We supply building kits to several toy labels, who renew their ranges with us each year. They want a crawler excavator whose arm is worked by water, for children of 8 to 12 to build and play with at a table.

1. Volume is 60,000 kits a year. Each label has its own colours and stickers on the same parts.
2. No motor and no battery. The child should see the water and the moving parts at work.
3. Boom, stick and bucket each have their own hand control. They move through at least 31, 52 and 60 degrees, with no more than 10 N from a finger.
4. The bucket lifts 20 g at full reach, and the arm stays where it is when the control is let go.
5. The teeth reach at least 230 mm from the axis on which the upper body turns.
6. The upper body turns by hand, round and round without end, and stays put while the controls are worked.
7. Any control withstands 25 N from a child's hand while the arm is held fast, with no breakage and no leak.
8. Without the arm, and with the upper body facing forward, the toy is at most 220 mm long, 130 mm wide and 130 mm high. It weighs less than 500 g dry.
9. It rolls on its tracks when pushed. It doesn't tip on a level table with the full load at full reach, whichever way the arm points.
10. A child builds it with one small cross-head screwdriver and no glue, and can refill it with tap water.
11. It meets EN 71 and the limits on plasticisers in toys.

The maker is a toy factory with its own toolroom, injection and blow moulding, rubber presses, pad printing, ultrasonic welding and packing lines. Its regular suppliers do stamping, springs, turned parts, die casting, extruded tube, fasteners and cartons.

## Design

**What the arm asks of a finger**

1. *Load case.* I allow 45 g for the boom, 25 g for the stick and 15 g for the bucket with its links. With 20 g in the bucket, that gives about 0.18 N·m at the boom's foot. The boom cylinder acts about 40 mm from that pivot, so it must push with 0.18 / 0.040 = 4.5 N.

2. *The controls ride on the upper body.* On the track frame, their hoses would wind up as the body turns. On the rear deck no hose crosses the slew, and turning has no end.

**Moving water with one hose per joint**

3. *Water pushes, air returns.* Double-acting cylinders would need six hoses and a seal on every rod. With one hose, the water pushes the slave piston out, and air pushes it back when the master draws. On an 11.2 mm bore, 0.09 MPa × 98.5 mm² less 3 N of seal drag leaves 5.9 N. The hardest return, swinging the loaded stick outward, needs about 2.7 N.

4. *Unequal bores.* Boom and stick need 23.6 mm of slave stroke. With equal bores the master would need as much, and would measure about 73 mm from pin to pin when drawn out. The bay in the housing is 64.4 mm long. A 15 mm master moves its slave 1.79 times as far, so 13.1 mm is enough and the drawn-out master measures 52.4 mm.

5. *A crank, not a rack.* A rack needs a guide to hold it in mesh. A crank pin at 9 mm radius needs none, because the barrel swings on its trunnions. The lever is 25 mm long and swings 95 degrees for boom and stick, 49 for the bucket. Force is least at mid throw: (10 × 25 / 9 − 8) / 1.79 − 3 = 8.0 N at the slave, against 4.5 N needed. The bucket needs only 12 mm of stroke. Its crank, of 8.5 mm, stands further ahead, so that its piston also ends 0.2 mm from the floor and leaves little room for air.

6. *What a rough hand does.* At the back of the throw the crank's arm is only 5.35 mm. There 25 N gives 25 × 25 / 5.35 = 117 N on the piston, or about 6.6 bar; 10 N gives 2.6 bar. At 25 N the master's 1.3 mm wall carries 0.66 × 7.5 / 1.3 = 3.8 MPa. The lever stops on a ledge and on a pin before a piston meets its collar. Its tail takes 25 × 25 / 14 = 45 N, so it runs into the hub with a 2.5 mm radius.

7. *Materials that show and seal.* Barrels are clear blue polycarbonate. Rods are acetal, which slides well in the collars. The NBR caps are squeezed 0.25 mm at each rib. The hose is 4 × 2.6 mm polyurethane, which needs no plasticiser. Each end is pushed over two barbs, so it comes off for refilling.

**An arm that clicks together**

8. *Two shells per link.* Boom and stick are ABS halves with 1.6 mm walls, pegged at the seam. Cylinder trunnions click into slotted pockets, whose slots lie across the push or away from it. At both ends of the boom, a moulded tube serves as the pivot, and one screw closes the fork over it.

9. *Bucket linkage.* The cylinder lies on the stick's outer face. Two rockers of 23 mm and a link of 20 mm carry its motion round the stick's end to the bucket's ears.

**A body that should turn but not drift**

10. *Slew.* A 17.5 mm spigot under the deck turns in the pedestal. A keyed retainer and a wave washer hold it from below. Compressed by about 0.9 mm at 35 N/mm, the washer presses with 32 N. I estimate 0.28 N·m of friction, against 0.26 from a finger's full 10 N on an outer lever, 26 mm off the axis.

**Tracks and looks**

11. *One rubber belt a side.* Loose links would mean 106 small pieces to join. Each belt has 53 shoes and is moulded 3 mm short, so it sits stretched on its wheels. Wheel teeth 2.2 mm high stand through its windows and keep it from running off.

12. *Colour by piece.* Trims, bumper and cab roof are mouldings of their own, so a label changes colour without paint or new tools.

**Making, at 60,000 kits a year**

- ABS, polycarbonate and acetal pieces are injection moulded. They need draft, even walls and a clear parting line.
- The barrels' sealing bores have no draft, so that the squeeze is the same all the way. Their cores are polished.
- Rods are gated at their outer ends, so that no gate stub runs in a bore.
- Press-fit pegs carry two crush ribs and enter six-sided sockets, which takes up the scatter of both moulds.
- Caps and belts are pressed in rubber. Four slides form the belt's tread and windows.
- Bought: hose, one wave washer, and 25 tapping screws of 2.3 mm, 21 of them 8 mm long and four 10 mm.

**Building and service**

1. Build both crawler units: wheels and belt between the track frames, two screws each.
2. Oil and close the six cylinders. Fill each pair under water, with the slave right out and the master right in.
3. Close each master and its lever between two cheeks.
4. Build stick and bucket, then boom, then hood, trapping cylinders and hose clips on the way.
5. Build the cab.
6. Screw housing, lever units and arm to the deck; press in trims, rails and cab.
7. Set the deck on the upper centre frame; fit washer, retainer and screw.
8. Add both crawlers and the lower centre frame, with the four long screws. Lay the hoses under their clips.

The retainer can be reached later through a 24 mm hole in the belly.

**Check against the brief**

1. *Volume:* every moulded piece has its own tool, but six cross pins a kit make 360,000 a year, so cavities and cycle times have yet to be worked out. *Labels:* colours met, since colour follows the piece; places for the stickers aren't in the model yet.
2. *No battery, water in view:* met.
3. *Travel:* not yet shown. The stops allow 32.5, 54.5 and 68 degrees, and pin play takes part of that. It may take only 1.5 degrees from the boom and 2.5 from the stick, so it must be summed over all the pins; if it takes more, the strokes must grow or the pins fit closer. *Effort:* met by calculation. Lifting the full load takes nearly 8 N at the grip, of the 10 allowed.
4. *20 g, and holding:* met by calculation. Seal drag worth 3 + 8 / 1.79 = 7.5 N at the slave holds the 4.5 N load. The drag itself is to be tested.
5. *Reach:* met, about 250 mm with the play taken off.
6. *Endless slew:* met. *Staying put:* too close to call on an estimated friction, even while a hand holds the tracks. Lifting the full load puts 0.20 N·m on the slew through the boom's outer lever, and the full 10 N of a finger puts 10 × 0.026 = 0.26 N·m, against 0.28 held. With half the squeeze on its washer the slew would hold only 0.14, and the body would creep. The price is twice the effort in turning by hand. With no hand on the tracks they may skid first, at about 0.6 × 4.3 N × 0.078 m = 0.20 N·m, both as the body is turned and as the full load is lifted. So the washer's force is still to be tried, with and without a hand on the tracks. The brief mentions no such hand, so this stays open: the belts need more grip, or the outer levers a place nearer the axis, which would also allow a softer washer. Otherwise the buyer must be asked whether a hand may hold the tracks.
7. *25 N on a control:* strength to be tested. Leak-tightness is met by calculation. I estimate that a slave cap at the small end of its scatter holds 7.5 bar. Levers of 31.2 mm would ask 8.2 of it. A harder cap would seal better, but air might no longer push it back. So the levers are 25 mm long, and 25 N gives 6.6 bar. Caps at the small end are still to be tested at that pressure.
8. *Size:* met, at about 195 × 115 × 116 mm with the levers right back. *Mass:* about 440 g by a tally of pieces and hoses; to be weighed.
9. *Rolling:* to be tested. *Tipping:* sideways is worst, about a track edge 53.7 mm out. Arm and load tip with about 0.13 N·m, and the rest, some 350 g, holds with 0.35 × 9.81 × 0.0537 = 0.18. That margin is to be tested.
10. *Building:* one cross-head driver and no glue, met. Filling without air asks for care, and is to be tried with children.
11. *EN 71 and plasticisers:* to be tested.

design.py (build123d, millimetres) builds the pieces and their assembly, and ends with product, the parts list, where each made piece names the folder of its shop programs. Its other words: bodies: what moves as one, the first standing still; joins: how the copies of a body hold; joints: a tree, each at 0 in the pose drawn; flexible: thin and springy; stops: copies that meet at the end of a range; loops: pins that close a linkage; couples: gears, screws, belts and cables; cables: drawn only; order: each copy with the way it comes from, and how far; show: about six seconds of the product at work; digs: goes into the ground; yearly: how many are made in a year; spec: the ratings, loads, sizes and flows of such a product; drives: what moves each axis; tools: tool points with their payload. Part 1 of 3:

FILE: design.py
"""Water-hydraulic crawler excavator, a moulded building kit: three levers work boom, stick and bucket through three pairs of cylinders."""

import cmath
import functools
import math
from collections import namedtuple

from build123d import *


# ---- Moulding and fits
WALL = 1.6
DRAFT = 1
RIB_DRAFT = 0.6
BORE_DRAFT = 0.55  # long pegs and journals taper so that their steel draws
PLAY, CLOSE = 0.25, 0.15  # on the diameter of a running fit; close on the pins between a lever and the link that it works
EASE, CRUSH, CRUSH_W = 0.02, 0.2, 0.4  # on the diameter: a socket's flats just clear their peg, and crush ribs reach beyond them; a rib's width at its root
TIGHT = 0.09  # a crank pin is so much larger than its socket is across the flats
LEAD = 0.3  # chamfer on pegs and at the mouths of holes
RELIEF = 0.5
PEG_D, PEG_L = 2.4, 4
SMALL_PEG_D = 1.8
SCREW_D, SCREW_L, LONG_SCREW_L, SCREW_HEAD = 2.3, 8, 10, 4.4  # pan-head tapping screws 2.3 x 8 and 2.3 x 10
PILOT_D, CLEAR_D, SINK_D, BOSS_D, TUBE_D = 1.85, 2.6, 5.2, 4.6, 7.9
SEAT = 1.4  # plastic under a screw's head

# ---- Undercarriage; the sizes across are distances from the middle
WHEEL_X, AXLE_Z, WHEEL_R, WHEEL_W = 78, 19.5, 15.5, 19.6
WHEEL_TEETH, WHEEL_SPOKES, WHEEL_WALL = 13, 6, 1.2
TOOTH_H, TOOTH_ROOT, TOOTH_TIP = 2.2, 1.8, 1.3
AXLE_D, AXLE_PEG_D, AXLE_PEG_L = 6, 3.4, 4.5
TRACK_Y, TRACK_W, SHOES, TRACK_WEB, TRACK_WINDOW = 42, 23.4, 53, 1.2, (2.3, 11)
TRACK_STRETCH = 0.5  # the belt is moulded so much inside the wheels' rims, 3 mm short, and is drawn as moulded
SHOE = [(-2.6, 0.5), (2.6, 0.5), (2.6, 3.4), (1.9, 3.4), (1.5, 1.7), (-1.3, 1.7), (-1.8, 4.5), (-2.6, 4.5)]
INNER_FACE, FRAME_JOINT, FRAME_MEET, OUTER_BACK, OUTER_FACE, HALF_WIDTH = 30, 31.8, 43, 52.2, 54, 57.5
FRAME_X, FRAME_LOW, FRAME_HIGH, FLANGE_TOP, FRAME_WALL = 53.5, 6.5, 28.5, 34, 1.9
IDLER_R, SPROCKET_R, SPROCKET_RIBS, HUB_D, PLATE_BEVEL = 11.7, 13.5, 20, 8.6, 0.6
LOWER_ROLLERS, LOWER_ROLLER_D = [(25 * k - 37.5, 8.7) for k in range(4)], 9
UPPER_ROLLERS, UPPER_ROLLER_D = [(-36.5, 35.3), (24.5, 35.3)], 8
HATCHES, COILS, COIL_PITCH = [(-25, 20), (25, 20)], 7, 2.2
FRAME_BARS = [(-50, -40, 23, 25.4), (35, 50, 23, 25.4), (-13, 8, 21.6, 23.2), (-7, 8, 16.2, 17.8), (11.5, 14.5, 13.5, 24), (-41, -37, 14, 18), (38, 42, 14, 18)]
FRAME_SCREWS = [(-44, 17.5), (44, 17.5)]
FENDER = [(31, 28.8), (52.2, 28.8), (52.2, 35), (35, 35, 7)]
FENDER_FACE = 45
STRINGER_T, STRINGER_H = 1.3, 6.7
GUSSET = [(42, 28), (FRAME_X, 28), (FRAME_X, FLANGE_TOP), (51.5, FLANGE_TOP)]  # behind the flanges of an inner frame
SEAM_Z, CENTRE_TOP, BELLY_Z, POST_Z = 22, 33, 16, 10.5
CENTRE_QUARTER = [(35, 13), (45, 23.5), (FRAME_X, 23.5), (FRAME_X, INNER_FACE - 0.1)]
TONGUE_X, TONGUE_Y, TONGUE_W, TONGUE_T = 27, 22.5, 12, 3.2
CENTRE_SCREWS = [(a * TONGUE_X, b * TONGUE_Y) for a in (-1, 1) for b in (-1, 1)]
CENTRE_DOWELS = [(-27, 5), (27, -5)]
PEDESTAL_D, SKIRT_D, SKIRT_TOP = 41, 54, 39
SPIGOT_D, SPIGOT_END, RETAINER_D, RETAINER_T, SLEW_KEY = 17.5, 42, 22, 2, 1.3
WAVE_OD, WAVE_ID, WAVE_T, WAVE_FREE, WAVE_GAP = 21.6, 17.8, 0.3, 2.1, 1.15  # wave washer for bearing 608, drawn at its free height; in this gap it presses with 32 N

# ---- Deck and housing
DECK_LOW, DECK_UNDER, DECK_TOP, FLOOR_TOP, DECK_Y = 50.5, 53.7, 55.5, 57, 50.5
DECK = [(-91.5, -19, 30), (-86, -DECK_Y, 5), (49, -DECK_Y, 1), (49, -15, 1), (46, -13), (46, 13), (56.5, 13, 1), (56.5, DECK_Y, 1), (-86, DECK_Y, 5), (-91.5, 19, 30)]
DECK_RIBS = [(-90.5, -7, 2.6), (7, 37, 2.6), (-37, -6, 5), (-90.5, 37, 13.5), (-89, 0, 26)]  # rear end, front end, distance from the middle
DECK_GRILLES, GRILLE_RIBS, GRILLE_PITCH = [(46, 0), (56.5, 32)], 8, 2.6  # the rim's face, and the middle across
HOUSE_Y, HOUSE_FRONT, HOUSE_TOP, SILL_Z, SHOULDER_Z, HOUSE_WALL = 48.8, -18, 78.5, 73, 76.5, 1.8
HOUSE_REAR = [(-84.6, HOUSE_Y, 4), (-89.6, 19, 30), (-89.6, -19, 30), (-84.6, -HOUSE_Y, 4)]
HOUSE_PLAN = [*HOUSE_REAR, (HOUSE_FRONT, -HOUSE_Y), (HOUSE_FRONT, HOUSE_Y)]
HOUSE_SIDE = [(-95, 45), (-10, 45), (-10, HOUSE_TOP), (-62, HOUSE_TOP), (-67, 81), (-76, 81, 6), (-83.5, SILL_Z), (-95, SILL_Z)]
HOUSE_END = [(-HOUSE_Y - 1, 45), (HOUSE_Y + 1, 45), (HOUSE_Y + 1, SHOULDER_Z - 1.4), (HOUSE_Y - 6, SHOULDER_Z + 8.4), (6 - HOUSE_Y, SHOULDER_Z + 8.4), (-HOUSE_Y - 1, SHOULDER_Z - 1.4)]
SILL_BEVEL, SILL_PLATE = 0.7, (-88.5, -84.6, 17, 0.5)  # rear, front, half width, height
FLOOR = [(HOUSE_FRONT - 1, -HOUSE_Y), (47.3, -HOUSE_Y, 1), (47.3, -16), (45, -14), (45, 15.2), (HOUSE_FRONT - 1, 15.2)]
BAY_PITCH, BAY_W, BAY_REAR, BAY_FRONT = 26, 24, -84.2, HOUSE_FRONT - HOUSE_WALL
BAYS = [-BAY_PITCH, 0, BAY_PITCH]  # boom, stick, bucket
VENTS, VENT_X, VENT_PITCH, VENT_Z = 10, -46, 2.6, (71.5, 75.8)
TRAYS = [(-60, -54.5), (-53, -34)]
HOUSE_SCREWS = [(x, b * 41.3) for x in (-73, -43) for b in (-1, 1)]
SIDE_TRIM = [(-79.5, 55.7), (-20, 55.7), (-20, 70), (-43, 70), (-47.5, 63.5), (-67, 63.5), (-72, 76.4), (-79.5, 76.4)]
TRIM_T, TRIM_PEGS, LOUVRES = 1.5, [(-76, 72), (-76, 60), (-61, 59.5), (-39, 66), (-24, 66)], [(-53, -24 - 1.3 * k, 57.2 + 1.6 * k) for k in range(4)]
TRIM_CREASE_Z = 70.5
BUMPER_HALF = [(40, 55.7), (40, 62), (35, 67.2), (18, 67.2), (14, 62.2)]
BUMPER_T, BUMPER_GAP, BUMPER_BEVEL, BUMPER_PEGS, LAMP = 1.8, 0.1, 0.7, [(y, 59) for y in (-12, 0, 12)], [(20, 58), (35, 58), (37.5, 61.5), (34, 65.2), (20, 65.2)]
LAMP_Z, LAMP_BAR_W, LAMP_BAR, LAMP_ARROW = 61.6, 0.9, [(21.3, 2.7), (23.3, 0.9), (30, 0.9), (32.2, 2.7)], [(35, -1.8), (33, 0), (35, 1.8)]  # heights from the lamp's middle
STEP_SIDE = [(HOUSE_FRONT + 0.2, FLOOR_TOP), (35, FLOOR_TOP), (34.8, 62), (3.6, 62), (3.5, 64.5), (-4.5, 64.5), (-5, 74), (-11, 80.5), (HOUSE_FRONT + 0.7, 80.5)]
STEP_Y, STEP_PEGS, TREADS = (-48.6, -15.4), [(-12, -32), (28, -32)], [(5, 17.5), (21, 33.5)]
RAIL_D, RUNG_D, RAIL_BEND, RAIL_PEG_D, RAIL_SOCKET = 2.6, 1.9, 3, 2, 4.6
SIDE_RAIL_X, SIDE_RAIL_Y, SIDE_RAIL_L, SIDE_RAIL_H = -63, 43.6, 32, 7.8
FRONT_RAIL_X, FRONT_RAIL_Y, FRONT_RAIL_L, FRONT_RAIL_H, FRONT_RUNG_H = 41, -46.5, 25.5, 21.5, 9.5
LADDER_Y, LADDER_FEET, LADDER_TOP = -45, [(-13.8, 80.5), (0.3, 64.5), (19.2, 62)], 95.5

# ---- Cab
CAB_Y, CAB_HALF, PANEL_T = 32.2, 15.4, 2.4
CAB_SIDE = [(HOUSE_FRONT + 0.3, DECK_TOP), (55, DECK_TOP), (54.6, 82, 90), (47.8, 108.3), (16, 111.7, 110), (-12.3, 105.9), (HOUSE_FRONT + 0.3, 78.5)]
DOOR_WINDOW = [(13.5, 73.5, 1), (22.5, 68.5, 1), (51.3, 63.5, 1), (50.4, 84, 60), (43, 105.8, 1), (13.5, 107.6, 1)]
REAR_WINDOW = [(-10.5, 85.5, 1), (7.5, 76.5, 1), (7.5, 107, 1), (-7.5, 104, 1)]
DOOR_TRIM, DOOR_TRIM_PEGS = [(-17.5, 55.7), (-5, 55.7), (-9, 59.5), (23, 59.5), (9, 69.5), (-17.5, 69.5)], [(x, 64.5) for x in (-13, -6, 1, 8)]
DOOR_SEAM_X, CAB_FEET, VISOR_PIN = 10.5, (-9, 44), (45.9, 105.5)
ROOF_PEGS = [(-3, 107.9, 2.8), (44, 108.7, 2.4)]  # x, z, length; they stand low enough to leave a wall between their sockets and the roof's bevel
DOOR_VENTS = [(47.5 + 1.6 * k, 59.2) for k in range(2)]
ROOF_HALF, ROOF_REAR, ROOF_FRONT, ROOF_LOW = 17.9, -12.6, 50, 106
ROOF_SIDE = [(ROOF_REAR, 100), (ROOF_FRONT + 0.3, 100), (ROOF_FRONT, 112), (16, 116.8, 110), (-11, 112, 3), (ROOF_REAR, ROOF_LOW + 1.4)]
ROOF_UNDER = [(-20, 95), (60, 95), (60, 107.1), (16, 111.8, 110), (ROOF_REAR, ROOF_LOW), (-20, ROOF_LOW)]
SKYLIGHT_X, SKYLIGHT_HALF = 32, 11.8
ROOF_LAMP, VISOR_LAMP = (14.6, 109.9, 3.4, 1.4), (48.6, 2.6, 111)  # middle across, height, size; front, half width, top
VISOR_SIDE = [(44.8, 103), (47.1, 103), (47.3, 105.5), (47.1, 112.3, 2), (SKYLIGHT_X + 0.3, 114.4), (SKYLIGHT_X + 0.3, 112.8), (44.6, 110.9), (44.7, 105.5)]
SEAT_BASE, SEAT_TOP = (-3, 26, 13), 69
BACKREST = [(-1.5, DECK_TOP), (11, DECK_TOP), (9, 76), (5.5, 100, 2), (-0.5, 100, 2)]
BACKREST_END = [(-11, DECK_TOP), (11, DECK_TOP), (10.2, 100, 8), (-10.2, 100, 8)]
INTERIOR_PEGS, CONTROLS_X, CONTROLS_Z, CONTROLS_FEET = [(-9, 0), (33, 0)], 43, 60, (-6, 6)
GUARD_X, GUARD_TOP, GUARD_FEET = 53.2, 71.5, (-9, 9)
GRAB_PEGS, GRAB_OFF = [(52.6, 59.5), (48.2, 98)], 1.9

# ---- Arm; each link has its pivot at its origin and lies along x
HALF, GAP = 8.4, 9.2  # half the width of boom and stick, and of the forks that they turn in
JOURNAL_HOLE, THRUST_D, POST_TIP, EYE_END = TUBE_D + 0.15, 11.6, 5.8, 4.4
CUP_D, CUP_WALL, CUP_BOSS, CUP_SLOT, TRUNNION_D, TRUNNION_L = 14, 1.6, 6.4, 2.8, 3.2, 7.5
BARREL_CUP, ROD_CUP = (7.3, 13), (4.4, 12.2)  # inner and outer face
BOOM_FOOT, BOOM_ROD_PIN, HOOD_HALF = (2.5, 86), (38.5, 63.6), 14.8
HOOD = [(HOUSE_FRONT + 0.2, FLOOR_TOP), (31, FLOOR_TOP), (13, 99, 17), (HOUSE_FRONT + 0.2, 99, 16)]
HOOD_BEAD = (1, 2.2, 0.4)  # from and to, inside the edge, and its height
HOOD_SLOT, HOOD_STEM = (-12.6, 35, 80, 105), [(27, FLOOR_TOP), (43.5, FLOOR_TOP), (43.5, 62), (38, 69.5), (24, 69.5)]
HOOD_SCREW_X, HOOD_SCREW_Y, HOOD_PILOT, HOOD_PEGS = (-11, 22), 9, 5.8, [(-11, 74), (13, 66)]
BOOM_L, FLARE, FORK_HALF, FORK_ROOT = 171, (152, 160), 15.8, 162.3
BOOM = [(-15.2, 1.3, 11), (-3.4, -14.8, 11), (42, 9.3, 60), (176.5, -9.2, 3), (179.5, 5.6, 2.5), (154, 10.3), (28.9, 43.9, 50)]
BOOM_PANEL = [(31.5, 7.5, 1), (47, 10.3, 40), (66, 8.5), (71, 16), (80, 16), (85, 5.8), (143.5, -2.4, 1), (136.5, 12.8, 1), (47, 37, 6), (32, 18.5, 3)]
FOOT_PLATE = [(-5.5, 7.5), (-6.5, -4), (3, -8), (21.7, -0.4, 3), (17.5, 29, 1)]
BOOM_BOLTS = [(35, 10.7), (48, 32.8), (58.5, 12.3), (89.5, 23.2), (104.5, 5.8), (134.7, 10.4), (139.8, 0.6), (15.3, 23.8), (18.3, 2.5)]
BOOM_DIMPLES, BOOM_PEGS = [(29.5, 27), (145, 7)], [(22, 14), (45, 27), (95, 14), (143, 3)]
BOOM_RAM_PIN, STICK_RAM_PIN = (75, 7), (101.2, 33.5)
BOOM_RAM_OPENING, STICK_RAM_STEM = (59, 87, -5, 11), [(90, 26.5), (108, 21.7), (107, 33), (95.3, 37)]
BOOM_CLIPS = [(17.5, 31.1, 31), (69, 33.1, -15)]  # on the back: x, z, slope
STICK = [(-19.5, 26.5, 1), (-23.5, 15.5), (-18.5, 7.8), (-7, 3.5), (-7, -7, 6.5), (7, -7, 6.5), (7.2, 0), (10, -0.5), (14.5, -5.6), (87.6, -5.6, 3.5), (87.6, 1.2, 3.2), (71, 5.1), (36, 13.8)]
STICK_PANEL = [(-18.3, 24.3, 1), (-21.3, 15.8), (-17, 9.4), (-6, 5.4), (-2, 8), (6, 7), (15.4, -3.7), (63, -3.7, 1), (62.5, 5.2, 1), (56.5, 6.7), (53, 2.9), (39, 6.2), (36, 11.9)]
STICK_BOLTS, STICK_PEGS = [(-17, 21.8), (-19, 16.2), (7.3, 16.2), (37, 9.4), (42, -1.7), (55, 5.2), (18, -1.6)], [(-12, 17), (24, 5), (54, 2)]
STICK_VENTS = [(41.5 + 2.3 * k, 8.2 - 0.55 * k) for k in range(5)]
STICK_TAIL_PIN, BUCKET_RAM_PIN, BUCKET_RAM_STEM = (-25.5, 8.3), (44.5, 23.3), [(33.5, 13.4), (52.5, 8.7), (50.5, 23), (38.5, 25.5)]
STICK_CLIP = (-10, 24.35, -12.9)
# Trunnion pockets: place, faces, and the side on which they are open
HOOD_CUP = (BOOM_ROD_PIN, ROD_CUP, 20)
BOOM_CUPS = [(BOOM_RAM_PIN, BARREL_CUP, -50), (STICK_RAM_PIN, BARREL_CUP, 95)]
STICK_CUPS = [(STICK_TAIL_PIN, ROD_CUP, 200), (BUCKET_RAM_PIN, BARREL_CUP, 90)]
CLIP_L, CLIP_W, CLIP_H, CLIP_NECK, CLIP_LIP = 14, 13, 4.4, 6, 1
ROCKER_PIN, BUCKET_PIVOT, ROCKER_L, LINK_L, EAR_L = (72, 0), (84, -2), 23, 20, 13
SNAP_PIN_D, SNAP_NECK_D, BUCKET_PIN_D, ROCKER_T, EAR_OUT, EAR_FLOOR = 4, 3.1, 3, 2, 12.2, 1.1
SNAP_BARB_D, SNAP_FLATS, SNAP_SLIT, SLIP = 3.8, 2.2, 1.2, 0.1  # the flats let the barb pass where its slit can't close; slip: a pin's play where it doesn't turn
PIN_HEAD_D, PIN_HEAD_H = 6.2, 1.8
ROCKER_IN, EAR_PINS = HALF + 0.4, [(0, 0), (EAR_L, 0)]
PIN_KEY, PLATE_IN = 1.2, 11
LATCH_X, LATCH_W, LATCH_Z, LATCH_T, LATCH_BARB, LATCH_RIB = 18.5, 3.8, -3.65, 1.4, 0.55, (4, 5.2)
BUCKET = [(-2, -4), (38.5, -4.8, 12), (39.5, -27.6, 14), (-2, -49.2)]
BUCKET_MOUTH = [(-1.5, -3), (-1.5, -5.6), (12, -19, 24), (6.8, -42.4), (8, -45)]
BUCKET_HALF, BUCKET_EDGE, TEETH = 20, 1.2, 5
TOOTH = [(-2, -48.9), (-2.3, -47.9), (7, -40.8), (12.4, -40.9), (13.6, -42.3), (7.5, -45.6)]
EAR = [(-3.6, -5), (23, -5.6), (21.5, 2.6, 5), (0, 3.6), (-3.6, 3.6, 3.4)]

# ---- Levers
LEVER_PIVOT, MASTER_PIN, LEVER_L, LEVER_HALF, WEB_HALF, LEVER_AXLE = (-69.5, 70.5), (-24, 71.5), 25, 4.5, 1.6, 6.4
CRANK_R, CRANK_LEAD, BUCKET_CRANK_R, CROSS_PIN_D, CRANK_EYE_D, LEVER_BACK = 9, 12, 8.5, 4, 7.2, -60
WEB_FRONT, GUSSET_TOP, HUB_R, TAIL_ROOT_R = 4.4, 14, 10, 2.5
STOP_R, STOP_ANGLE, TAIL_R, TAIL_ANGLE, LEDGE_W = 14, 225, 14.5, 24, 1.5
BEARING_IN, MASTER_PIN_D = 8.1, 3.6
BLADE_BACK, BLADE_BEVEL, BLADE_RECESS = -4.5, 1, (0.8, 3.4, 16.8, 19)
BLADE = [(BLADE_BACK, 6.5), (-2.4, 6.5), (-2.4, 10.6), (-0.5, 13), (5.2, 16), (5, 18.5, 5), (3.3, 22.2), (-3.3, 22.2), (BLADE_BACK, 18.5, 5)]
GRIP_D, GRIP_L, STEM, STEM_L, STEM_SEAT = 5.6, 20, (3.4, 5.6), 9, 5.5
ARCH_R, CHEEK_IN, CHEEK_OUT, ARCH_IN = 14.3, 10.3, 11.8, 5
CHEEK = [(LEVER_PIVOT[0] - ARCH_R, DECK_TOP), (-20.2, DECK_TOP), (-20.2, 76.5, 1), (-69, 76.5), (LEVER_PIVOT[0] - ARCH_R, LEVER_PIVOT[1])]
CHEEK_PEGS, CHEEK_SCREW, CHEEK_PILOT = [(-46, 58.4), (-25, 58.4)], (-56.5, 6.5), 7.2

SLEW, BOOM_ANGLE, STICK_ANGLE, BUCKET_ANGLE = 16.5, 35, -63.5, 30
WORKING_TRAVEL = (31, 52, 60)  # what the levers drive; the stops lie further out, by what the pins' play takes at each reversal
BOOM_TRAVEL, STICK_TRAVEL, BUCKET_TRAVEL = (9.5, 42), (-91.5, -37), (-33, 35)


def point(p):
    return complex(*p[:2])


def turned(p, degrees):
    return p * cmath.rect(1, math.radians(degrees))


def heading(p):
    return math.degrees(cmath.phase(p))


def meeting(a, ra, b, rb):
    """Where the circles about a and b cross, left of the way from a to b."""
    d = abs(b - a)
    along = (ra * ra - rb * rb + d * d) / (2 * d)
    return a + (b - a) / d * complex(along, math.sqrt(ra * ra - along * along))


def link_ends(bucket):
    ear = point(BUCKET_PIVOT) + turned(EAR_L, bucket)
    return meeting(point(ROCKER_PIN), ROCKER_L, ear, LINK_L), ear


def boom_ram(boom):
    return point(BOOM_FOOT) + turned(point(BOOM_RAM_PIN), boom), point(BOOM_ROD_PIN)


def stick_ram(stick):
    return point(STICK_RAM_PIN), BOOM_L + turned(point(STICK_TAIL_PIN), stick)


def bucket_ram(bucket):
    return point(BUCKET_RAM_PIN), link_ends(bucket)[0]


def master_ram(lever, crank):
    """crank: the crank pin's place on the upright lever."""
    return point(MASTER_PIN), point(LEVER_PIVOT) + turned(crank, -lever)


def span(ends):
    return abs(ends[1] - ends[0])


def crank_pin_at(radius, length):
    """The crank pin, from the lever's axle, when the master is so long from pin to pin."""
    return meeting(point(LEVER_PIVOT), radius, point(MASTER_PIN), length) - point(LEVER_PIVOT)


def lever_for(push, crank):
    """The lever's angle from upright when its piston has gone so far in."""
    return heading(crank / crank_pin_at(abs(crank), span(master_ram(LEVER_BACK, crank)) - push))


# ---- Cylinders: bore, where it starts behind the trunnions, closed length from pin to pin, stroke, the collar's end wall, the rod's cross,
# how far the seal's ribs are squeezed, and the room between seal and rod into which they give way
Ram = namedtuple("Ram", "bore start closed stroke end_wall cross squeeze relief")
SLAVE_BORE, MASTER_BORE, BARREL_WALL, NECK_D, MOUTH_LEAD = 11.2, 15, 1.3, 6, 0.5
HOSE_D = 4
NOZZLE_SEAT, NOZZLE_END, NOZZLE_TIP_D, NOZZLE_D, BARB_D, BARBS, PASSAGE_D = 4, 10, 2.5, 3.3, 3.6, (5.6, 7.8), 1.3  # for polyurethane tube 4 x 0.7, of 2.6 bore
SEAL_L, SEAL_WALL, SEAL_LIP, FLANGE_T, BUTTON_T = 4.8, 1.5, 0.8, 1.4, 1.7
SKIRT_L, LUG, LUG_AT, LUG_H, COLLAR_TAB = 4.4, (1.8, 4.6), -1.7, 1.2, (5.8, 7)
SIDE_LUG, SIDE_LUG_H = (1.8, 3.6), 0.65
HOOK_X, HOOK_Y, HOOK_BARB, CATCH_H, CATCH_OUT = (-1.8, 1.2), (8.3, 9.2), 0.7, 5, 10.35
KEY_Y, GROOVE_H = (4.7, 6.1), 1.4
SPARE, DEAD = 0.4, 0.2  # the levers stop so long before a piston meets its collar, and a master's piston its floor
GEARING = (MASTER_BORE / SLAVE_BORE) ** 2
LONG = Ram(SLAVE_BORE, 5.2, span(stick_ram(STICK_TRAVEL[1])), span(stick_ram(STICK_TRAVEL[0])) - span(stick_ram(STICK_TRAVEL[1])), 2.6, 6.4, 0.25, 0.1)
SHORT = LONG._replace(closed=span(bucket_ram(BUCKET_TRAVEL[1])), stroke=span(bucket_ram(BUCKET_TRAVEL[0])) - span(bucket_ram(BUCKET_TRAVEL[1])))
CRANK = turned(CRANK_R * 1j, -CRANK_LEAD)
MASTER_STROKE = LONG.stroke / GEARING + DEAD
MASTER = Ram(MASTER_BORE, 4.6, span(master_ram(LEVER_BACK, CRANK)) - MASTER_STROKE, MASTER_STROKE, 3.4, 7.4, 0.25, 0)
# The bucket's crank stands further ahead, so that its short stroke too ends at the floor of the bore and leaves no room for air
BUCKET_CRANK = turned(crank_pin_at(BUCKET_CRANK_R, MASTER.closed + DEAD + SHORT.stroke / GEARING), LEVER_BACK)
WATER_D, STROKE_SECONDS = 1, 1.2
FINGER_NEWTONS, HAND_NEWTONS = 10, 25  # on a grip: at work, and at full force
SUCTION_BAR, SLAVE_DRAG, MASTER_DRAG = 0.9, 3, 8  # a seal's drag in N, at a friction of 0.2


def lever_forward(ram, crank):
    return lever_for(ram.stroke / GEARING, crank)


def crank_arm(lever, crank):
    barrel_pin, crank_pin = master_ram(lever, crank)
    return abs(((crank_pin - point(LEVER_PIVOT)) / (crank_pin - barrel_pin)).imag) * abs(crank_pin - barrel_pin)


def area(ram):
    return math.pi / 4 * ram.bore ** 2


def pressure(newtons):
    """The most in bar from this force on a grip while the arm is held fast: at an end of the throw, where the crank's arm is shortest."""
    arm = min(crank_arm(end, crank) for ram, crank in ((LONG, CRANK), (SHORT, BUCKET_CRANK)) for end in (LEVER_BACK, lever_forward(ram, crank)))
    return round(10 * newtons * LEVER_L / arm / area(MASTER), 1)


# ---- Sketches and features
TOP, SIDE, END = Plane.XY, Plane.XZ, Plane.YZ  # SIDE looks to the right, toward -y


def path(points, closed=True):
    """Lines through (x, y), with an arc at each (x, y, radius)."""
    spots, edges, corners = [point(p) for p in points], [], []
    for k, (p, here) in enumerate(zip(points, spots)):
        if len(p) < 3:
            corners.append([here])
            continue
        back, on = ((q - here) / abs(q - here) for q in (spots[k - 1], spots[(k + 1) % len(spots)]))
        half, middle = abs(cmath.phase(on / back)) / 2, (back + on) / abs(back + on)
        corners.append([here + back * p[2] / math.tan(half), here + middle * p[2] * (1 / math.sin(half) - 1), here + on * p[2] / math.tan(half)])
    corners = [[Vector(c.real, c.imag) for c in corner] for corner in corners]
    for k, corner in enumerate(corners):
        if len(corner) == 3:
            edges.append(Edge.make_three_point_arc(*corner))
        if closed or k < len(corners) - 1:
            edges.append(Edge.make_line(corner[-1], corners[(k + 1) % len(corners)][0]))
    return Wire(edges)


def sense(points):
    return math.copysign(1, sum(a[0] * b[1] - a[1] * b[0] for a, b in zip(points, [*points[1:], points[0]])))


def outline(points):
    return Face(path(points if sense(points) > 0 else points[::-1]))


def inset(points, by):
    """The same outline, so much further in."""
    spots, way, out = [point(p) for p in points], sense(points), []
    for k, (p, here) in enumerate(zip(points, spots)):
        come, go = (d / abs(d) for d in (here - spots[k - 1], spots[(k + 1) % len(spots)] - here))
        bend = cmath.phase(go / come)
        moved = here + way * 1j * (come + go) / abs(come + go) * by / math.cos(bend / 2)
        radius = p[2] - by * math.copysign(1, bend * way) if len(p) > 2 else 0
        out.append((moved.real, moved.imag, radius) if radius > 0.45 else (moved.real, moved.imag))
    return out


def rectangle(x0, x1, y0, y1, r=0):
    return outline([(x, y, r) if r else (x, y) for x, y in ((x0, y0), (x1, y0), (x1, y1), (x0, y1))])


def bar(at, length, width, angle=0, r=0):
    return Location((*at[:2], 0), angle) * rectangle(-length / 2, length / 2, -width / 2, width / 2, r)


def disc(at, d):
    return Face(Wire.make_circle(d / 2, Plane((*at[:2], 0))))


def discs(places, d):
    return [disc(at, d) for at in places]


def ring(at, outer, inner):
    return disc(at, outer) - disc(at, inner)


def around(at, radius, count, first=0):
    """Places on a circle, each with its angle."""
    return [(at[0] + radius * math.cos(math.radians(a)), at[1] + radius * math.sin(math.radians(a)), a) for a in (first + 360 * k / count for k in range(count))]


def stroke(points, width):
    """A band of this width along the points."""
    steps = [(point(a), point(b)) for a, b in zip(points, points[1:])]
    return merged(*(bar((((a + b) / 2).real, ((a + b) / 2).imag), abs(b - a) + width / 3, width, heading(b - a)) for a, b in steps))


def merged(first, *others):
    return first + list(others)


def both_sides(half):
    return [*half, *((-p[0], *p[1:]) for p in half[::-1])]


def block(sketch, plane, start, end, lean=0):
    """The sketch drawn out from start to end above the plane; its walls lean in by so many degrees on the way."""
    solids = []
    for face in [f for s in (sketch if isinstance(sketch, list) else [sketch]) for f in s.faces()]:
        solid = extrude(face, abs(end - start), dir=(0, 0, end - start), mode=Mode.PRIVATE).solid()
        if lean:
            solid = solid.draft([f for f in solid.faces() if abs(f.normal_at().Z) < 0.5], Plane.XY if end > start else -Plane.XY, lean)
        solids.append(plane.offset(start).location * solid)
    return solids


def pad(sketch, plane, start, end, lean=0):
    add(block(sketch, plane, start, end, lean))


def pocket(sketch, plane, start, end, lean=0):
    add(block(sketch, plane, start, end, lean), mode=Mode.SUBTRACT)


def slab(sketch, plane, half, lean=0, at=0):
    """Drawn out both ways from the parting plane."""
    return [a + b for a, b in zip(block(sketch, plane, at, at + half, lean), block(sketch, plane, at, at - half, lean))]


def common(first, *others):
    return functools.reduce(lambda a, b: (a & b[0]).solid(), others, first[0])


def round_body(profile, plane=TOP, places=((0, 0),)):
    """A profile of (radius, height) turned about the plane's normal, at each place."""
    solid = revolve(Plane.XZ * outline(profile), Axis.Z, mode=Mode.PRIVATE).solid()
    return [plane.location * Pos(*at[:2]) * solid for at in places]


def narrowing(length, straight):
    """Beyond its straight seat, a long peg or cored hole has draft."""
    return max(abs(length) - straight, 0) * math.tan(math.radians(BORE_DRAFT))


def pegs(places, plane, d, start, end, straight=PEG_L + 1.5):
    way, less = math.copysign(1, end - start), narrowing(end - start, straight)
    seat = [(d / 2, start + way * straight)] if less and straight else []
    add(round_body([(0, start), (d / 2, start), *seat, (d / 2 - less, end - way * LEAD), (d / 2 - less - LEAD, end), (0, end)], plane, places))


def holes(places, plane, d, mouth, end, straight=PEG_L + 1.5):
    way, less = math.copysign(1, end - mouth), narrowing(end - mouth, straight)
    seat = [(d / 2, mouth + way * straight)] if less and straight else []
    add(round_body([(0, mouth), (d / 2 + LEAD, mouth), (d / 2, mouth + way * LEAD), *seat, (d / 2 - less, end), (0, end)], plane, places), mode=Mode.SUBTRACT)


def hexagon(at, flats):
    return outline([p[:2] for p in around(at, flats / math.sqrt(3), 6, 30)])


def crush_ribs(at, tip, first=0):
    """A pair of pointed ribs, with their tips so far apart; they point inward if that is negative."""
    rib = outline([(tip / 2, 0), (tip / 2 - CRUSH_W / 2, CRUSH_W / 2), (tip / 2 - CRUSH_W / 2, -CRUSH_W / 2)])
    return [Location((*at[:2], 0), first + turn) * rib for turn in (0, 180)]


def press_pegs(places, plane, d, start, end, straight=PEG_L + 1.5, turn=0):
    """Two ribs are crushed on the flats of the socket: they grip over all the scatter of both moulds, and are too slight to split the boss."""
    pegs(places, plane, d, start, end, straight)
    length = min(abs(end - start) - 2 * LEAD, straight)
    pad([rib for at in places for rib in crush_ribs(at, d + EASE + CRUSH, turn)], plane, start, start + math.copysign(length, end - start))


def hexagons(places, d):
    return [hexagon(at, d + EASE) for at in places]


def lead_in(places, plane, d, mouth, way):
    depth = mouth + way * (LEAD + CRUSH)
    add(round_body([(0, mouth), (d / 2 + LEAD, mouth), (d / 2 - CRUSH, depth), (0, depth)], plane, places), mode=Mode.SUBTRACT)


def sockets(places, plane, d, mouth, end, seat=PEG_L + 1.5):
    """Six-sided, for pegs of this diameter."""
    way = math.copysign(1, end - mouth)
    floor = mouth + way * min(abs(end - mouth), seat)
    pocket(hexagons(places, d), plane, mouth, floor)
    lead_in(places, plane, d, mouth, way)
    if abs(end - mouth) > seat:
        pocket(discs(places, d - CRUSH), plane, floor, end, BORE_DRAFT)


def pilots(places, plane, mouth, end):
    holes(places, plane, PILOT_D, mouth, end, straight=0)


def rod_along(points, d, plane):
    spine = path(points, closed=False)
    return plane.location * Solid.sweep(Face(Wire.make_circle(d / 2, Plane(spine @ 0, z_dir=spine % 0))), spine)


def other_hand(part):
    with BuildPart() as left:
        add(part)
        mirror(about=Plane.XZ, mode=Mode.REPLACE)
    return left.part


# ---- Undercarriage
def track_legs():
    """The middle of the belt's web, which keeps its length, round both wheels and over the upper rollers: start, heading, straight length, then radius and angle of the arc."""
    rolls = [*((complex(x, AXLE_Z), WHEEL_R - TRACK_STRETCH) for x in (-WHEEL_X, WHEEL_X)), *((point(p), UPPER_ROLLER_D / 2 + 0.2) for p in UPPER_ROLLERS[::-1])]
    rolls = [(at, radius + TRACK_WEB / 2) for at, radius in rolls]
    pairs = list(zip(rolls, [*rolls[1:], rolls[0]]))
    ways = [(b - a) / abs(b - a) * cmath.rect(1, -math.asin((rb - ra) / abs(b - a))) for (a, ra), (b, rb) in pairs]
    return [(a - 1j * way * ra, way, math.sqrt(abs(b - a) ** 2 - (rb - ra) ** 2), rb, cmath.phase(after / way) % math.tau)
            for ((a, ra), (b, rb)), way, after in zip(pairs, ways, [*ways[1:], ways[0]])]


TRACK_PITCH = sum(straight + radius * angle for _, _, straight, radius, angle in track_legs()) / SHOES


def on_track(run, out=0):
    """Place and heading so far along the belt, and so far out from its inside."""
    for start, way, straight, radius, angle in track_legs() * 2:
        if run <= straight + radius * angle:
            swing = cmath.rect(1, max(run - straight, 0) / radius)
            at = start + way * min(run, straight) + 1j * way * radius * (1 - swing) - 1j * way * swing * (out - TRACK_WEB / 2)
            return at.real, at.imag, heading(way * swing)
        run -= straight + radius * angle


def track_line(out):
    edges, run = [], 0
    for _, _, straight, radius, angle in track_legs():
        a, b, c, d = (on_track(run + s, out)[:2] for s in (0, straight, straight + radius * angle / 2, straight + radius * angle))
        edges += [Edge.make_line(a, b), Edge.make_three_point_arc(b, c, d)]
        run += straight + radius * angle
    return Face(Wire(edges))


def wheel_phase(x):
    """The angle that sets a tooth into the window nearest the end of the track."""
    window = max((on_track((k + 0.5) * TRACK_PITCH) for k in range(SHOES)), key=lambda p: p[0] * x)
    return heading(point(window) - complex(x, AXLE_Z))


def track_windows():
    places = [on_track((k + 0.5) * TRACK_PITCH, TRACK_WEB / 2) for k in range(SHOES)]
    return block([bar(p, TRACK_WINDOW[0], 2 * TRACK_WEB, p[2]) for p in places], SIDE, -TRACK_WINDOW[1] / 2, TRACK_WINDOW[1] / 2)


@functools.cache
def make_track():
    with BuildPart() as track:
        shoes = [Location((x, z, 0), angle + 180) * outline(SHOE) for x, z, angle in (on_track(k * TRACK_PITCH) for k in range(SHOES))]
        pad(merged(track_line(TRACK_WEB) - track_line(0), *shoes), SIDE, -TRACK_W / 2, TRACK_W / 2)
        add(track_windows(), mode=Mode.SUBTRACT)
    return track.part


@functools.cache
def make_wheel():
    """Its teeth stand right through the belt's windows, and their ends keep the belt from running off sideways."""
    half, rim, hub = WHEEL_W / 2, WHEEL_R - WHEEL_WALL - 0.2, AXLE_D / 2 + 1.4
    tooth = outline([(-0.6, -TOOTH_ROOT / 2), (TOOTH_H / 3, -TOOTH_ROOT / 2), (TOOTH_H, -TOOTH_TIP / 2), (TOOTH_H, TOOTH_TIP / 2), (TOOTH_H / 3, TOOTH_ROOT / 2), (-0.6, TOOTH_ROOT / 2)])
    with BuildPart() as wheel:
        add(slab(ring((0, 0), 2 * WHEEL_R, 2 * rim), SIDE, half, DRAFT))
        add(slab(disc((0, 0), 2 * rim + 1), SIDE, WHEEL_WALL / 2))
        add(slab(disc((0, 0), 2 * hub), SIDE, half, RIB_DRAFT))
        add(slab([bar(p, rim - hub + 1.2, WHEEL_WALL - 0.1, p[2]) for p in around((0, 0), (rim + hub) / 2, WHEEL_SPOKES)], SIDE, half - 1, RIB_DRAFT))
        add(slab([Location((x, z, 0), angle) * tooth for x, z, angle in around((0, 0), WHEEL_R, WHEEL_TEETH)], SIDE, TRACK_WINDOW[1] / 2 - 0.5, RIB_DRAFT))
        for way in (1, -1):
            holes([(0, 0)], SIDE, AXLE_D + PLAY, way * half, 0, straight=0)
    return wheel.part


def end_plate(x, radius, waist):
    """A round cheek over the wheel at x, waisted where it runs into the frame."""
    way = math.copysign(1, x)
    half = [(x, radius - 0.4), (x - way * 12, waist, 12), (way * (FRAME_X + 3.5), 12.3), (way * FRAME_X, 11.5)]
    return merged(disc((x, AXLE_Z), 2 * radius), outline([(u, AXLE_Z + v, *r) for u, v, *r in half] + [(u, AXLE_Z - v, *r) for u, v, *r in half[::-1]]))


def frame_flanges():
    return [bar((way * FRAME_X, (FLANGE_TOP + FRAME_LOW - 0.5) / 2), FRAME_WALL, FLANGE_TOP - FRAME_LOW + 0.5) for way in (-1, 1)]


AXLES = [(-WHEEL_X, AXLE_Z), (WHEEL_X, AXLE_Z)]
FRAME_BOX = [(-FRAME_X, FRAME_LOW), (FRAME_X, FRAME_LOW), (FRAME_X, FRAME_HIGH), (-FRAME_X, FRAME_HIGH)]


@functools.cache
def make_outer_frame_right():
    idler, sprocket = AXLES
    skin = OUTER_FACE + RELIEF
    with BuildPart() as frame:
        idler_plate = end_plate(-WHEEL_X, IDLER_R, 10.3)
        pad(merged(outline(FRAME_BOX), end_plate(WHEEL_X, SPROCKET_R, 10.8)), SIDE, OUTER_BACK, OUTER_FACE)
        pad(idler_plate, SIDE, OUTER_BACK, OUTER_FACE - PLATE_BEVEL)
        pad(idler_plate, SIDE, OUTER_FACE - PLATE_BEVEL, OUTER_FACE, 40)
        walls = [rectangle(-FRAME_X, FRAME_X, z, z + FRAME_WALL) for z in (FRAME_LOW, FRAME_HIGH - FRAME_WALL)]
        pad(merged(*walls, *frame_flanges()), SIDE, OUTER_BACK, FRAME_JOINT + 0.1, RIB_DRAFT)
        pad(frame_flanges(), SIDE, OUTER_BACK, OUTER_FACE + 1.2, DRAFT)
        pad(discs(FRAME_SCREWS, BOSS_D + 0.3), SIDE, OUTER_BACK, FRAME_MEET, RIB_DRAFT)
        pilots(FRAME_SCREWS, SIDE, FRAME_MEET, OUTER_BACK)
        # Upper rollers, on which the belt slides, with their brackets
        brackets = [merged(outline([(x - 5, FRAME_HIGH), (x + 5, FRAME_HIGH), (x + 3.6, z), (x - 3.6, z)]), disc((x, z), UPPER_ROLLER_D)) for x, z in UPPER_ROLLERS]
        pad(brackets, SIDE, OUTER_BACK, OUTER_BACK + 1.1)
        pad([ring(p, UPPER_ROLLER_D, UPPER_ROLLER_D - 3) for p in UPPER_ROLLERS], SIDE, OUTER_BACK, FRAME_JOINT + 3, RIB_DRAFT)
        pad(discs(UPPER_ROLLERS, 5.6) + [bar((x + u, FRAME_HIGH + 2), 0.9, 4.4, 3 * u) for x, _ in UPPER_ROLLERS for u in (-3.6, 0, 3.6)], SIDE, OUTER_BACK + 1, OUTER_FACE - 0.1)
        pad([disc(q, 1.1) for p in UPPER_ROLLERS for q in around(p, 1.8, 6)], SIDE, OUTER_FACE - 0.2, OUTER_FACE + 0.3)
        # Beads, bars and hatches
        pad([rectangle(-FRAME_X, FRAME_X, z, z + 1) for z in (FRAME_LOW, FRAME_HIGH - 1)] + [rectangle(*b, 0.7) for b in FRAME_BARS], SIDE, OUTER_FACE, skin)
        pad([bar(p, 14.5, 12.5, r=1.5) for p in HATCHES], SIDE, OUTER_FACE, skin + 0.3)
        grooves = [bar((x + u, z), 1.3, 7.5, r=0.5) for x, z in HATCHES for u in (-3.6, 0, 3.6)] + [bar((x, z + v), 6, 1.4) for x, z in HATCHES for v in (-5.7, 5.7)]
        pocket(grooves, SIDE, skin + 0.3, OUTER_FACE + 0.1)
        # Lower rollers
        pad(discs(LOWER_ROLLERS, LOWER_ROLLER_D), SIDE, OUTER_BACK, OUTER_FACE + 1, DRAFT)
        pad(discs(LOWER_ROLLERS, 4.8), SIDE, OUTER_FACE + 1, HALF_WIDTH, 3)
        pad([disc(q, 1.2) for p in LOWER_ROLLERS for q in around(p, 3.5, 6)], SIDE, OUTER_FACE + 1, OUTER_FACE + 1.5)
        pocket(discs(LOWER_ROLLERS, 2.4), SIDE, HALF_WIDTH, OUTER_FACE, DRAFT)
        # Idler: hub, bolts and tension spring
        pad(discs(AXLES, HUB_D), SIDE, OUTER_FACE, OUTER_FACE + 2, 5)
        pocket(discs(AXLES, HUB_D - 2.8), SIDE, OUTER_FACE + 2, OUTER_FACE + 1.1, 10)
        bolts = [(x, AXLE_Z + v) for x in (-74, -58.5) for v in (-7.8, 7.8)]
        pad([hexagon(p, 3.2) for p in bolts], SIDE, OUTER_FACE - PLATE_BEVEL, skin + 0.4)
        pad(discs(bolts, 1.8), SIDE, skin + 0.4, skin + 1)
        pad(rectangle(idler[0] + 3, -FRAME_X, AXLE_Z - 1.2, AXLE_Z + 1.2), SIDE, OUTER_FACE, OUTER_FACE + 1.1, 15)
        coil = Rot(0, -10, 0) * block(disc((0.8, 0), 7.6) & rectangle(-4, 0, -4, 4), END, -0.55, 0.55)[0]
        add([Pos(-70 + COIL_PITCH * k, -OUTER_FACE, AXLE_Z) * coil for k in range(COILS)])
        # Sprocket: rim, ribs and bolts
        pad([ring(sprocket, 2 * SPROCKET_R, 2 * SPROCKET_R - 2), disc(sprocket, 13)], SIDE, OUTER_FACE, skin + 0.4)
        pad([bar(p, 7, 0.9, p[2]) for p in around(sprocket, 9.5, SPROCKET_RIBS)], SIDE, OUTER_FACE, skin + 0.2)
        pad(discs(around(sprocket, 11, SPROCKET_RIBS, 180 / SPROCKET_RIBS), 1.3), SIDE, OUTER_FACE, skin)
        # The outer half of each axle
        pegs(AXLES, SIDE, AXLE_D, OUTER_BACK, TRACK_Y, straight=0)
        sockets(AXLES, SIDE, AXLE_PEG_D, TRACK_Y, OUTER_FACE - 0.4, seat=AXLE_PEG_L + 0.3)
    return frame.part


@functools.cache
def make_outer_frame_left():
    return other_hand(make_outer_frame_right())


@functools.cache
def make_inner_frame_right():
    with BuildPart() as frame:
        gussets = [outline([(way * x, z) for x, z in GUSSET]) for way in (-1, 1)]
        pad(merged(outline(FRAME_BOX), *frame_flanges(), *gussets, rectangle(31, FRAME_X, 28, 28.8), outline(FENDER)), SIDE, INNER_FACE, FRAME_JOINT)
        end_plates = [end_plate(x, 13, 10.8) for x, _ in AXLES]
        pad(end_plates, SIDE, INNER_FACE + PLATE_BEVEL, FRAME_JOINT)
        pad(end_plates, SIDE, INNER_FACE + PLATE_BEVEL, INNER_FACE, 40)
        pad(outline(FENDER), SIDE, FRAME_JOINT, FENDER_FACE, RIB_DRAFT)
        pocket(outline(inset(FENDER, 1.3)), SIDE, INNER_FACE, FENDER_FACE - WALL, RIB_DRAFT)
        end, low, high = FRAME_X - FRAME_WALL - 0.1, FRAME_LOW + FRAME_WALL + 0.1, FRAME_HIGH - FRAME_WALL - 0.1
        stringers = [rectangle(-end, end, z, z + STRINGER_T) for z in (low, high - STRINGER_T)]
        webs = [bar((way * (TONGUE_X + u), (low + high) / 2), 1.1, high - low - 1) for way in (-1, 1) for u in (-5, 0, 5)]
        soles = [bar((way * TONGUE_X, low + STRINGER_T), TONGUE_W + 2, 2 * STRINGER_T - 0.2) for way in (-1, 1)]
        pad(merged(*stringers, *webs, *soles), SIDE, FRAME_JOINT, FRAME_JOINT + STRINGER_H, RIB_DRAFT)  # they enter the outer frame, and stiffen the plate behind the tongues
        pad(discs(FRAME_SCREWS, TUBE_D), SIDE, FRAME_JOINT, FRAME_MEET, RIB_DRAFT)
        pocket(discs(FRAME_SCREWS, SINK_D), SIDE, INNER_FACE, FRAME_MEET - SEAT, RIB_DRAFT)
        holes(FRAME_SCREWS, SIDE, CLEAR_D, FRAME_MEET - SEAT, FRAME_MEET)
        add(round_body([(0, INNER_FACE), (3.9, INNER_FACE), (3.6, INNER_FACE - 2.2, 0.9), (0, INNER_FACE - 2.2)], SIDE, AXLES))
        # The inner half of each axle plugs into the outer, and ties both plates together through the wheel
        pegs(AXLES, SIDE, AXLE_D, FRAME_JOINT, TRACK_Y, straight=0)
        press_pegs(AXLES, SIDE, AXLE_PEG_D, TRACK_Y, TRACK_Y + AXLE_PEG_L)
        pocket(discs(AXLES, AXLE_PEG_D - 1.7), SIDE, TRACK_Y + AXLE_PEG_L, INNER_FACE, RIB_DRAFT)
        pad([bar((way * TONGUE_X, SEAM_Z - TONGUE_T / 2), TONGUE_W, TONGUE_T + 0.14) for way in (-1, 1)], SIDE, INNER_FACE, TONGUE_Y - 4, RIB_DRAFT)
        pocket(discs([p for p in CENTRE_SCREWS if p[1] < 0], CLEAR_D), TOP, SEAM_Z - TONGUE_T - 1, SEAM_Z + 1)
    return frame.part


@functools.cache
def make_inner_frame_left():
    return other_hand(make_inner_frame_right())


CENTRE = both_sides([(x, -y) for x, y in CENTRE_QUARTER[::-1]] + CENTRE_QUARTER)

BELLY = both_sides([(14, BELLY_Z), (24, POST_Z), (35, POST_Z), (35, SEAM_Z + 5)])
PEDESTAL_TOP = DECK_LOW - 0.05


def pedestal(wall):
    r, skirt = PEDESTAL_D / 2 - wall, SKIRT_D / 2 - wall
    return round_body([(0, CENTRE_TOP - 2 * wall), (skirt + 0.1 * wall, CENTRE_TOP - 2 * wall), (skirt, CENTRE_TOP - wall / 3), (r + 0.2, SKIRT_TOP - wall / 3), (r, PEDESTAL_TOP - wall), (0, PEDESTAL_TOP - wall)] if wall
                      else [(0, CENTRE_TOP), (skirt, CENTRE_TOP), (r + 0.2, SKIRT_TOP), (r, PEDESTAL_TOP), (0, PEDESTAL_TOP)])


@functools.cache
def make_centre_frame_upper():
    ceiling = CENTRE_TOP - WALL
    with BuildPart() as frame:
        pad(outline(CENTRE), TOP, SEAM_Z, CENTRE_TOP, DRAFT)
        add(pedestal(0))
        pocket(outline(inset(CENTRE, WALL)), TOP, SEAM_Z, ceiling, DRAFT)
        add(pedestal(WALL), mode=Mode.SUBTRACT)
        pad(disc((0, 0), WAVE_OD + 0.2), TOP, PEDESTAL_TOP - WALL, SPIGOT_END + WAVE_GAP, DRAFT)  # slew bearing
        pocket(disc((0, 0), SPIGOT_D + PLAY), TOP, PEDESTAL_TOP, SPIGOT_END, RIB_DRAFT)
        holes([(0, 0)], TOP, SPIGOT_D + PLAY, PEDESTAL_TOP, PEDESTAL_TOP - 0.5)
        pad(discs(CENTRE_SCREWS + CENTRE_DOWELS, BOSS_D + 0.3), TOP, ceiling, SEAM_Z, RIB_DRAFT)
        pilots(CENTRE_SCREWS, TOP, SEAM_Z, ceiling)
        holes(CENTRE_DOWELS, TOP, PEG_D + PLAY, SEAM_Z, ceiling, straight=0)
    return frame.part


def belly_room(wall):
    return common(block(outline(inset(CENTRE, wall)), TOP, SEAM_Z, POST_Z - 1, DRAFT), block(outline(inset(BELLY, wall)), END, -60, 60))


def tongue_notches():
    return block([bar((x, math.copysign(INNER_FACE - 1, y)), TONGUE_W + 0.3, 3) for x, y in CENTRE_SCREWS], TOP, SEAM_Z, SEAM_Z - TONGUE_T - 0.1)


CENTRE_SEAT = SEAM_Z - TONGUE_T - 1.3


@functools.cache
def make_centre_frame_lower():
    with BuildPart() as frame:
        add(belly_room(0))
        add(belly_room(WALL), mode=Mode.SUBTRACT)
        add([common([boss], [belly_room(WALL / 2)]) for boss in block(discs(CENTRE_SCREWS, TUBE_D), TOP, POST_Z, SEAM_Z - TONGUE_T, RIB_DRAFT)])
        pocket(discs(CENTRE_SCREWS, SINK_D), TOP, POST_Z - 1, CENTRE_SEAT, RIB_DRAFT)
        holes(CENTRE_SCREWS, TOP, CLEAR_D, CENTRE_SEAT, SEAM_Z)
        add(tongue_notches(), mode=Mode.SUBTRACT)
        pocket(disc((0, 0), RETAINER_D + 2), TOP, BELLY_Z, BELLY_Z + WALL)  # the slew retainer comes out through it
        pad(discs(CENTRE_DOWELS, 3.4), TOP, BELLY_Z + WALL, SEAM_Z, DRAFT)
        pegs(CENTRE_DOWELS, TOP, PEG_D, SEAM_Z, SEAM_Z + 3)
    return frame.part


@functools.cache
def make_slew_retainer():
    with BuildPart() as retainer:
        pad(disc((0, 0), RETAINER_D), TOP, 0, -RETAINER_T, DRAFT)
        pad(ring((0, 0), SPIGOT_D - 2 * WALL - 0.3, SPIGOT_D - 2 * WALL - 2.9), TOP, 0, 1.5, 6)
        pocket(bar((0, 0), SPIGOT_D, SLEW_KEY + 0.1), TOP, 0, 2)  # the spigot's web turns it, not the screw
        holes([(0, 0)], TOP, CLEAR_D, -RETAINER_T, 0)
    return retainer.part


@functools.cache
def make_wave_washer():
    """It draws the deck's thrust ring down on the pedestal, so that the slew holds 0.28 N m, or a finger's full 10 N on an outer grip."""
    wave, turns = (WAVE_FREE - WAVE_T) / 2, [math.radians(10 * k) for k in range(36)]
    rims = [Edge.make_spline([(d / 2 * math.cos(a), d / 2 * math.sin(a), (WAVE_GAP - WAVE_T) / 2 + wave * math.cos(3 * a)) for a in turns], periodic=True) for d in (WAVE_ID, WAVE_OD)]
    with BuildPart() as washer:
        extrude(Face.make_surface_from_curves(*rims), amount=WAVE_T, dir=(0, 0, 1))
    return washer.part


# ---- Deck, housing and fittings
CAB_PEGS = [(x, CAB_Y + way * CAB_HALF) for x in CAB_FEET for way in (-1, 1)]
FRONT_RAIL_FEET = [(FRONT_RAIL_X, FRONT_RAIL_Y + u) for u in (0, FRONT_RAIL_L)]
SIDE_RAIL_FEET = [(SIDE_RAIL_X + u, way * SIDE_RAIL_Y) for u in (0, SIDE_RAIL_L) for way in (-1, 1)]
HOOD_SCREWS = [(x, way * HOOD_SCREW_Y) for x in HOOD_SCREW_X for way in (-1, 1)]
CHEEK_SCREWS = [(CHEEK_SCREW[0], y + way * CHEEK_SCREW[1]) for y in BAYS for way in (-1, 1)]


@functools.cache
def make_deck():
    places = CAB_PEGS + STEP_PEGS + [(x, CAB_Y + y) for x, y in INTERIOR_PEGS] + [(GUARD_X, CAB_Y + y) for y in GUARD_FEET]
    with BuildPart() as deck:
        pad(outline(DECK), TOP, DECK_LOW, DECK_TOP, DRAFT)
        pocket(outline(inset(DECK, WALL)), TOP, DECK_LOW, DECK_UNDER, DRAFT)
        grilles = [bar((x, y + GRILLE_PITCH * (k - (GRILLE_RIBS - 1) / 2)), 1, 1.3) for x, y in DECK_GRILLES for k in range(GRILLE_RIBS)]
        pad(grilles, TOP, DECK_LOW, DECK_TOP - 1.2, DRAFT)
        # Thrust ring, spigot and ribs
        pad(ring((0, 0), PEDESTAL_D - 0.6, PEDESTAL_D - 3.6), TOP, DECK_UNDER, DECK_LOW, DRAFT)
        ribs = [rectangle(x0, x1, way * y - 0.6, way * y + 0.6) for x0, x1, y in DECK_RIBS for way in (-1, 1)] + [rectangle(x - 0.6, x + 0.6, -49.5, 49.5) for x in (CHEEK_SCREW[0] - 4.2, CHEEK_SCREW[0] + 4.2, -37, 37)]
        pad(ribs + [bar((0, way * 28.3), 1.2, 42) for way in (-1, 1)], TOP, DECK_UNDER, DECK_LOW + 0.3, DRAFT)
        pad([ring((0, 0), SPIGOT_D + 0.06, SPIGOT_D - 2 * WALL - 0.2), disc((0, 0), BOSS_D + 0.3)], TOP, DECK_UNDER, SPIGOT_END, RIB_DRAFT)
        pad(bar((0, 0), SPIGOT_D - WALL, SLEW_KEY), TOP, DECK_UNDER, SPIGOT_END, RIB_DRAFT)
        pilots([(0, 0)], TOP, SPIGOT_END, DECK_UNDER - 2)
        pad(discs(places + FRONT_RAIL_FEET, 5.2), TOP, DECK_UNDER, DECK_LOW + 0.4, DRAFT)
        sockets(places, TOP, PEG_D, DECK_TOP, DECK_LOW)
        sockets(FRONT_RAIL_FEET, TOP, RAIL_D, DECK_TOP, DECK_LOW)
        holes(HOUSE_SCREWS + HOOD_SCREWS + CHEEK_SCREWS, TOP, CLEAR_D, DECK_UNDER, DECK_TOP)
    return deck.part


def housing_body(wall, lean=0):
    return common(block(outline(inset(HOUSE_PLAN, wall)), TOP, DECK_TOP, 90, lean), block(outline(inset(HOUSE_SIDE, wall)), SIDE, -60, 60), block(outline(inset(HOUSE_END, wall)), END, -100, 0))


def bay_wells():
    grown = (HOUSE_TOP - DECK_TOP) * math.tan(math.radians(RIB_DRAFT))
    return block([rectangle(BAY_REAR - grown, BAY_FRONT + grown, y - BAY_W / 2 - grown, y + BAY_W / 2 + grown, 0.8) for y in BAYS], TOP, DECK_TOP, 82, RIB_DRAFT)


def lever_ledge():
    """Its top lies under the levers' blades when they are right back."""
    blade, front = point(LEVER_PIVOT) + turned(BLADE_BACK, -LEVER_BACK), BAY_REAR - 0.3
    top = lambda x: (x, blade.imag + (x - blade.real) / math.tan(math.radians(LEVER_BACK)))
    return outline([(front, SILL_Z), top(front), top(front - LEDGE_W), (front - LEDGE_W - 0.6, SILL_Z)])


@functools.cache
def make_housing():
    outer = BAY_PITCH + BAY_W / 2 + HOUSE_WALL
    with BuildPart() as housing:
        add(housing_body(0))
        chamfer([e for e in housing.edges() if abs(e.center().Z - SILL_Z) < 0.01 and e.center().X < HOUSE_SIDE[-2][0] - 0.1], SILL_BEVEL)
        pocket(rectangle(-83.5, HOUSE_FRONT - 1, -outer + HOUSE_WALL, outer - HOUSE_WALL), TOP, HOUSE_TOP, 90)
        pocket(outline([(HOUSE_FRONT - 1, 90), (HOUSE_FRONT - 0.5, HOUSE_TOP), (HOUSE_FRONT, FLOOR_TOP), (HOUSE_FRONT + 1, FLOOR_TOP), (HOUSE_FRONT + 1, 90)]), SIDE, -60, 60)
        # The two side boxes are hollow, and three open bays lie between them
        for way in (-1, 1):
            box = block(rectangle(-100, 0, *sorted((way * (outer - 0.2), way * 60))), TOP, DECK_TOP, 90, RIB_DRAFT)
            add(common([housing_body(HOUSE_WALL, RIB_DRAFT)], box), mode=Mode.SUBTRACT)
        add(bay_wells(), mode=Mode.SUBTRACT)
        add(common([housing_body(HOUSE_WALL, RIB_DRAFT)], block(rectangle(-100, BAY_REAR - 1.4, -24, 24), TOP, DECK_TOP, 90, RIB_DRAFT)), mode=Mode.SUBTRACT)
        add([Pos(0, y, 0) * slab(lever_ledge(), SIDE, LEVER_HALF + 1)[0] for y in BAYS])
        rear, front, half, high = SILL_PLATE
        pad(rectangle(rear, front, -half, half, 1), TOP, SILL_Z, SILL_Z + high, 20)
        pad(outline(FLOOR), TOP, DECK_TOP, FLOOR_TOP)
        screw_ribs = [merged(disc((x, y), BOSS_D + 0.1), rectangle(x - BOSS_D / 2 - 0.05, x + BOSS_D / 2 + 0.05, *sorted((y, math.copysign(outer - 1, y))))) for x, y in HOUSE_SCREWS]
        posts = block(screw_ribs, TOP, 82, DECK_TOP, RIB_DRAFT) + block(discs(SIDE_RAIL_FEET, BOSS_D), TOP, HOUSE_TOP + 1, HOUSE_TOP - RAIL_SOCKET, DRAFT)
        add([common([post], [housing_body(HOUSE_WALL / 2)]) for post in posts])
        pilots(HOUSE_SCREWS, TOP, DECK_TOP, DECK_TOP + 8)
        sockets(SIDE_RAIL_FEET, TOP, RAIL_PEG_D, HOUSE_TOP, HOUSE_TOP - RAIL_SOCKET)
        pocket(discs(SIDE_RAIL_FEET, 4), TOP, HOUSE_TOP, HOUSE_TOP + 2)
        pocket([rectangle(*x, way * SIDE_RAIL_Y - 2.3, way * SIDE_RAIL_Y + 2.3, 0.8) for x in TRAYS for way in (-1, 1)], TOP, HOUSE_TOP, HOUSE_TOP - 0.7, 10)
        pocket(discs(HOOD_SCREWS, CLEAR_D) + discs(STEP_PEGS + FRONT_RAIL_FEET, RAIL_D + 2 * CRUSH), TOP, DECK_TOP, FLOOR_TOP)
        for way in (-1, 1):
            vents = [bar((VENT_X + VENT_PITCH * k, sum(VENT_Z) / 2), 1.2, VENT_Z[1] - VENT_Z[0], r=0.5) for k in range(VENTS)]
            pocket(vents, SIDE, way * HOUSE_Y, way * (HOUSE_Y - RELIEF))
            sockets(TRIM_PEGS, SIDE, PEG_D, way * HOUSE_Y, way * (HOUSE_Y - HOUSE_WALL - 0.3))
        sockets(BUMPER_PEGS, END, PEG_D, HOUSE_REAR[1][0], HOUSE_REAR[1][0] + HOUSE_WALL + 0.3)
    return housing.part
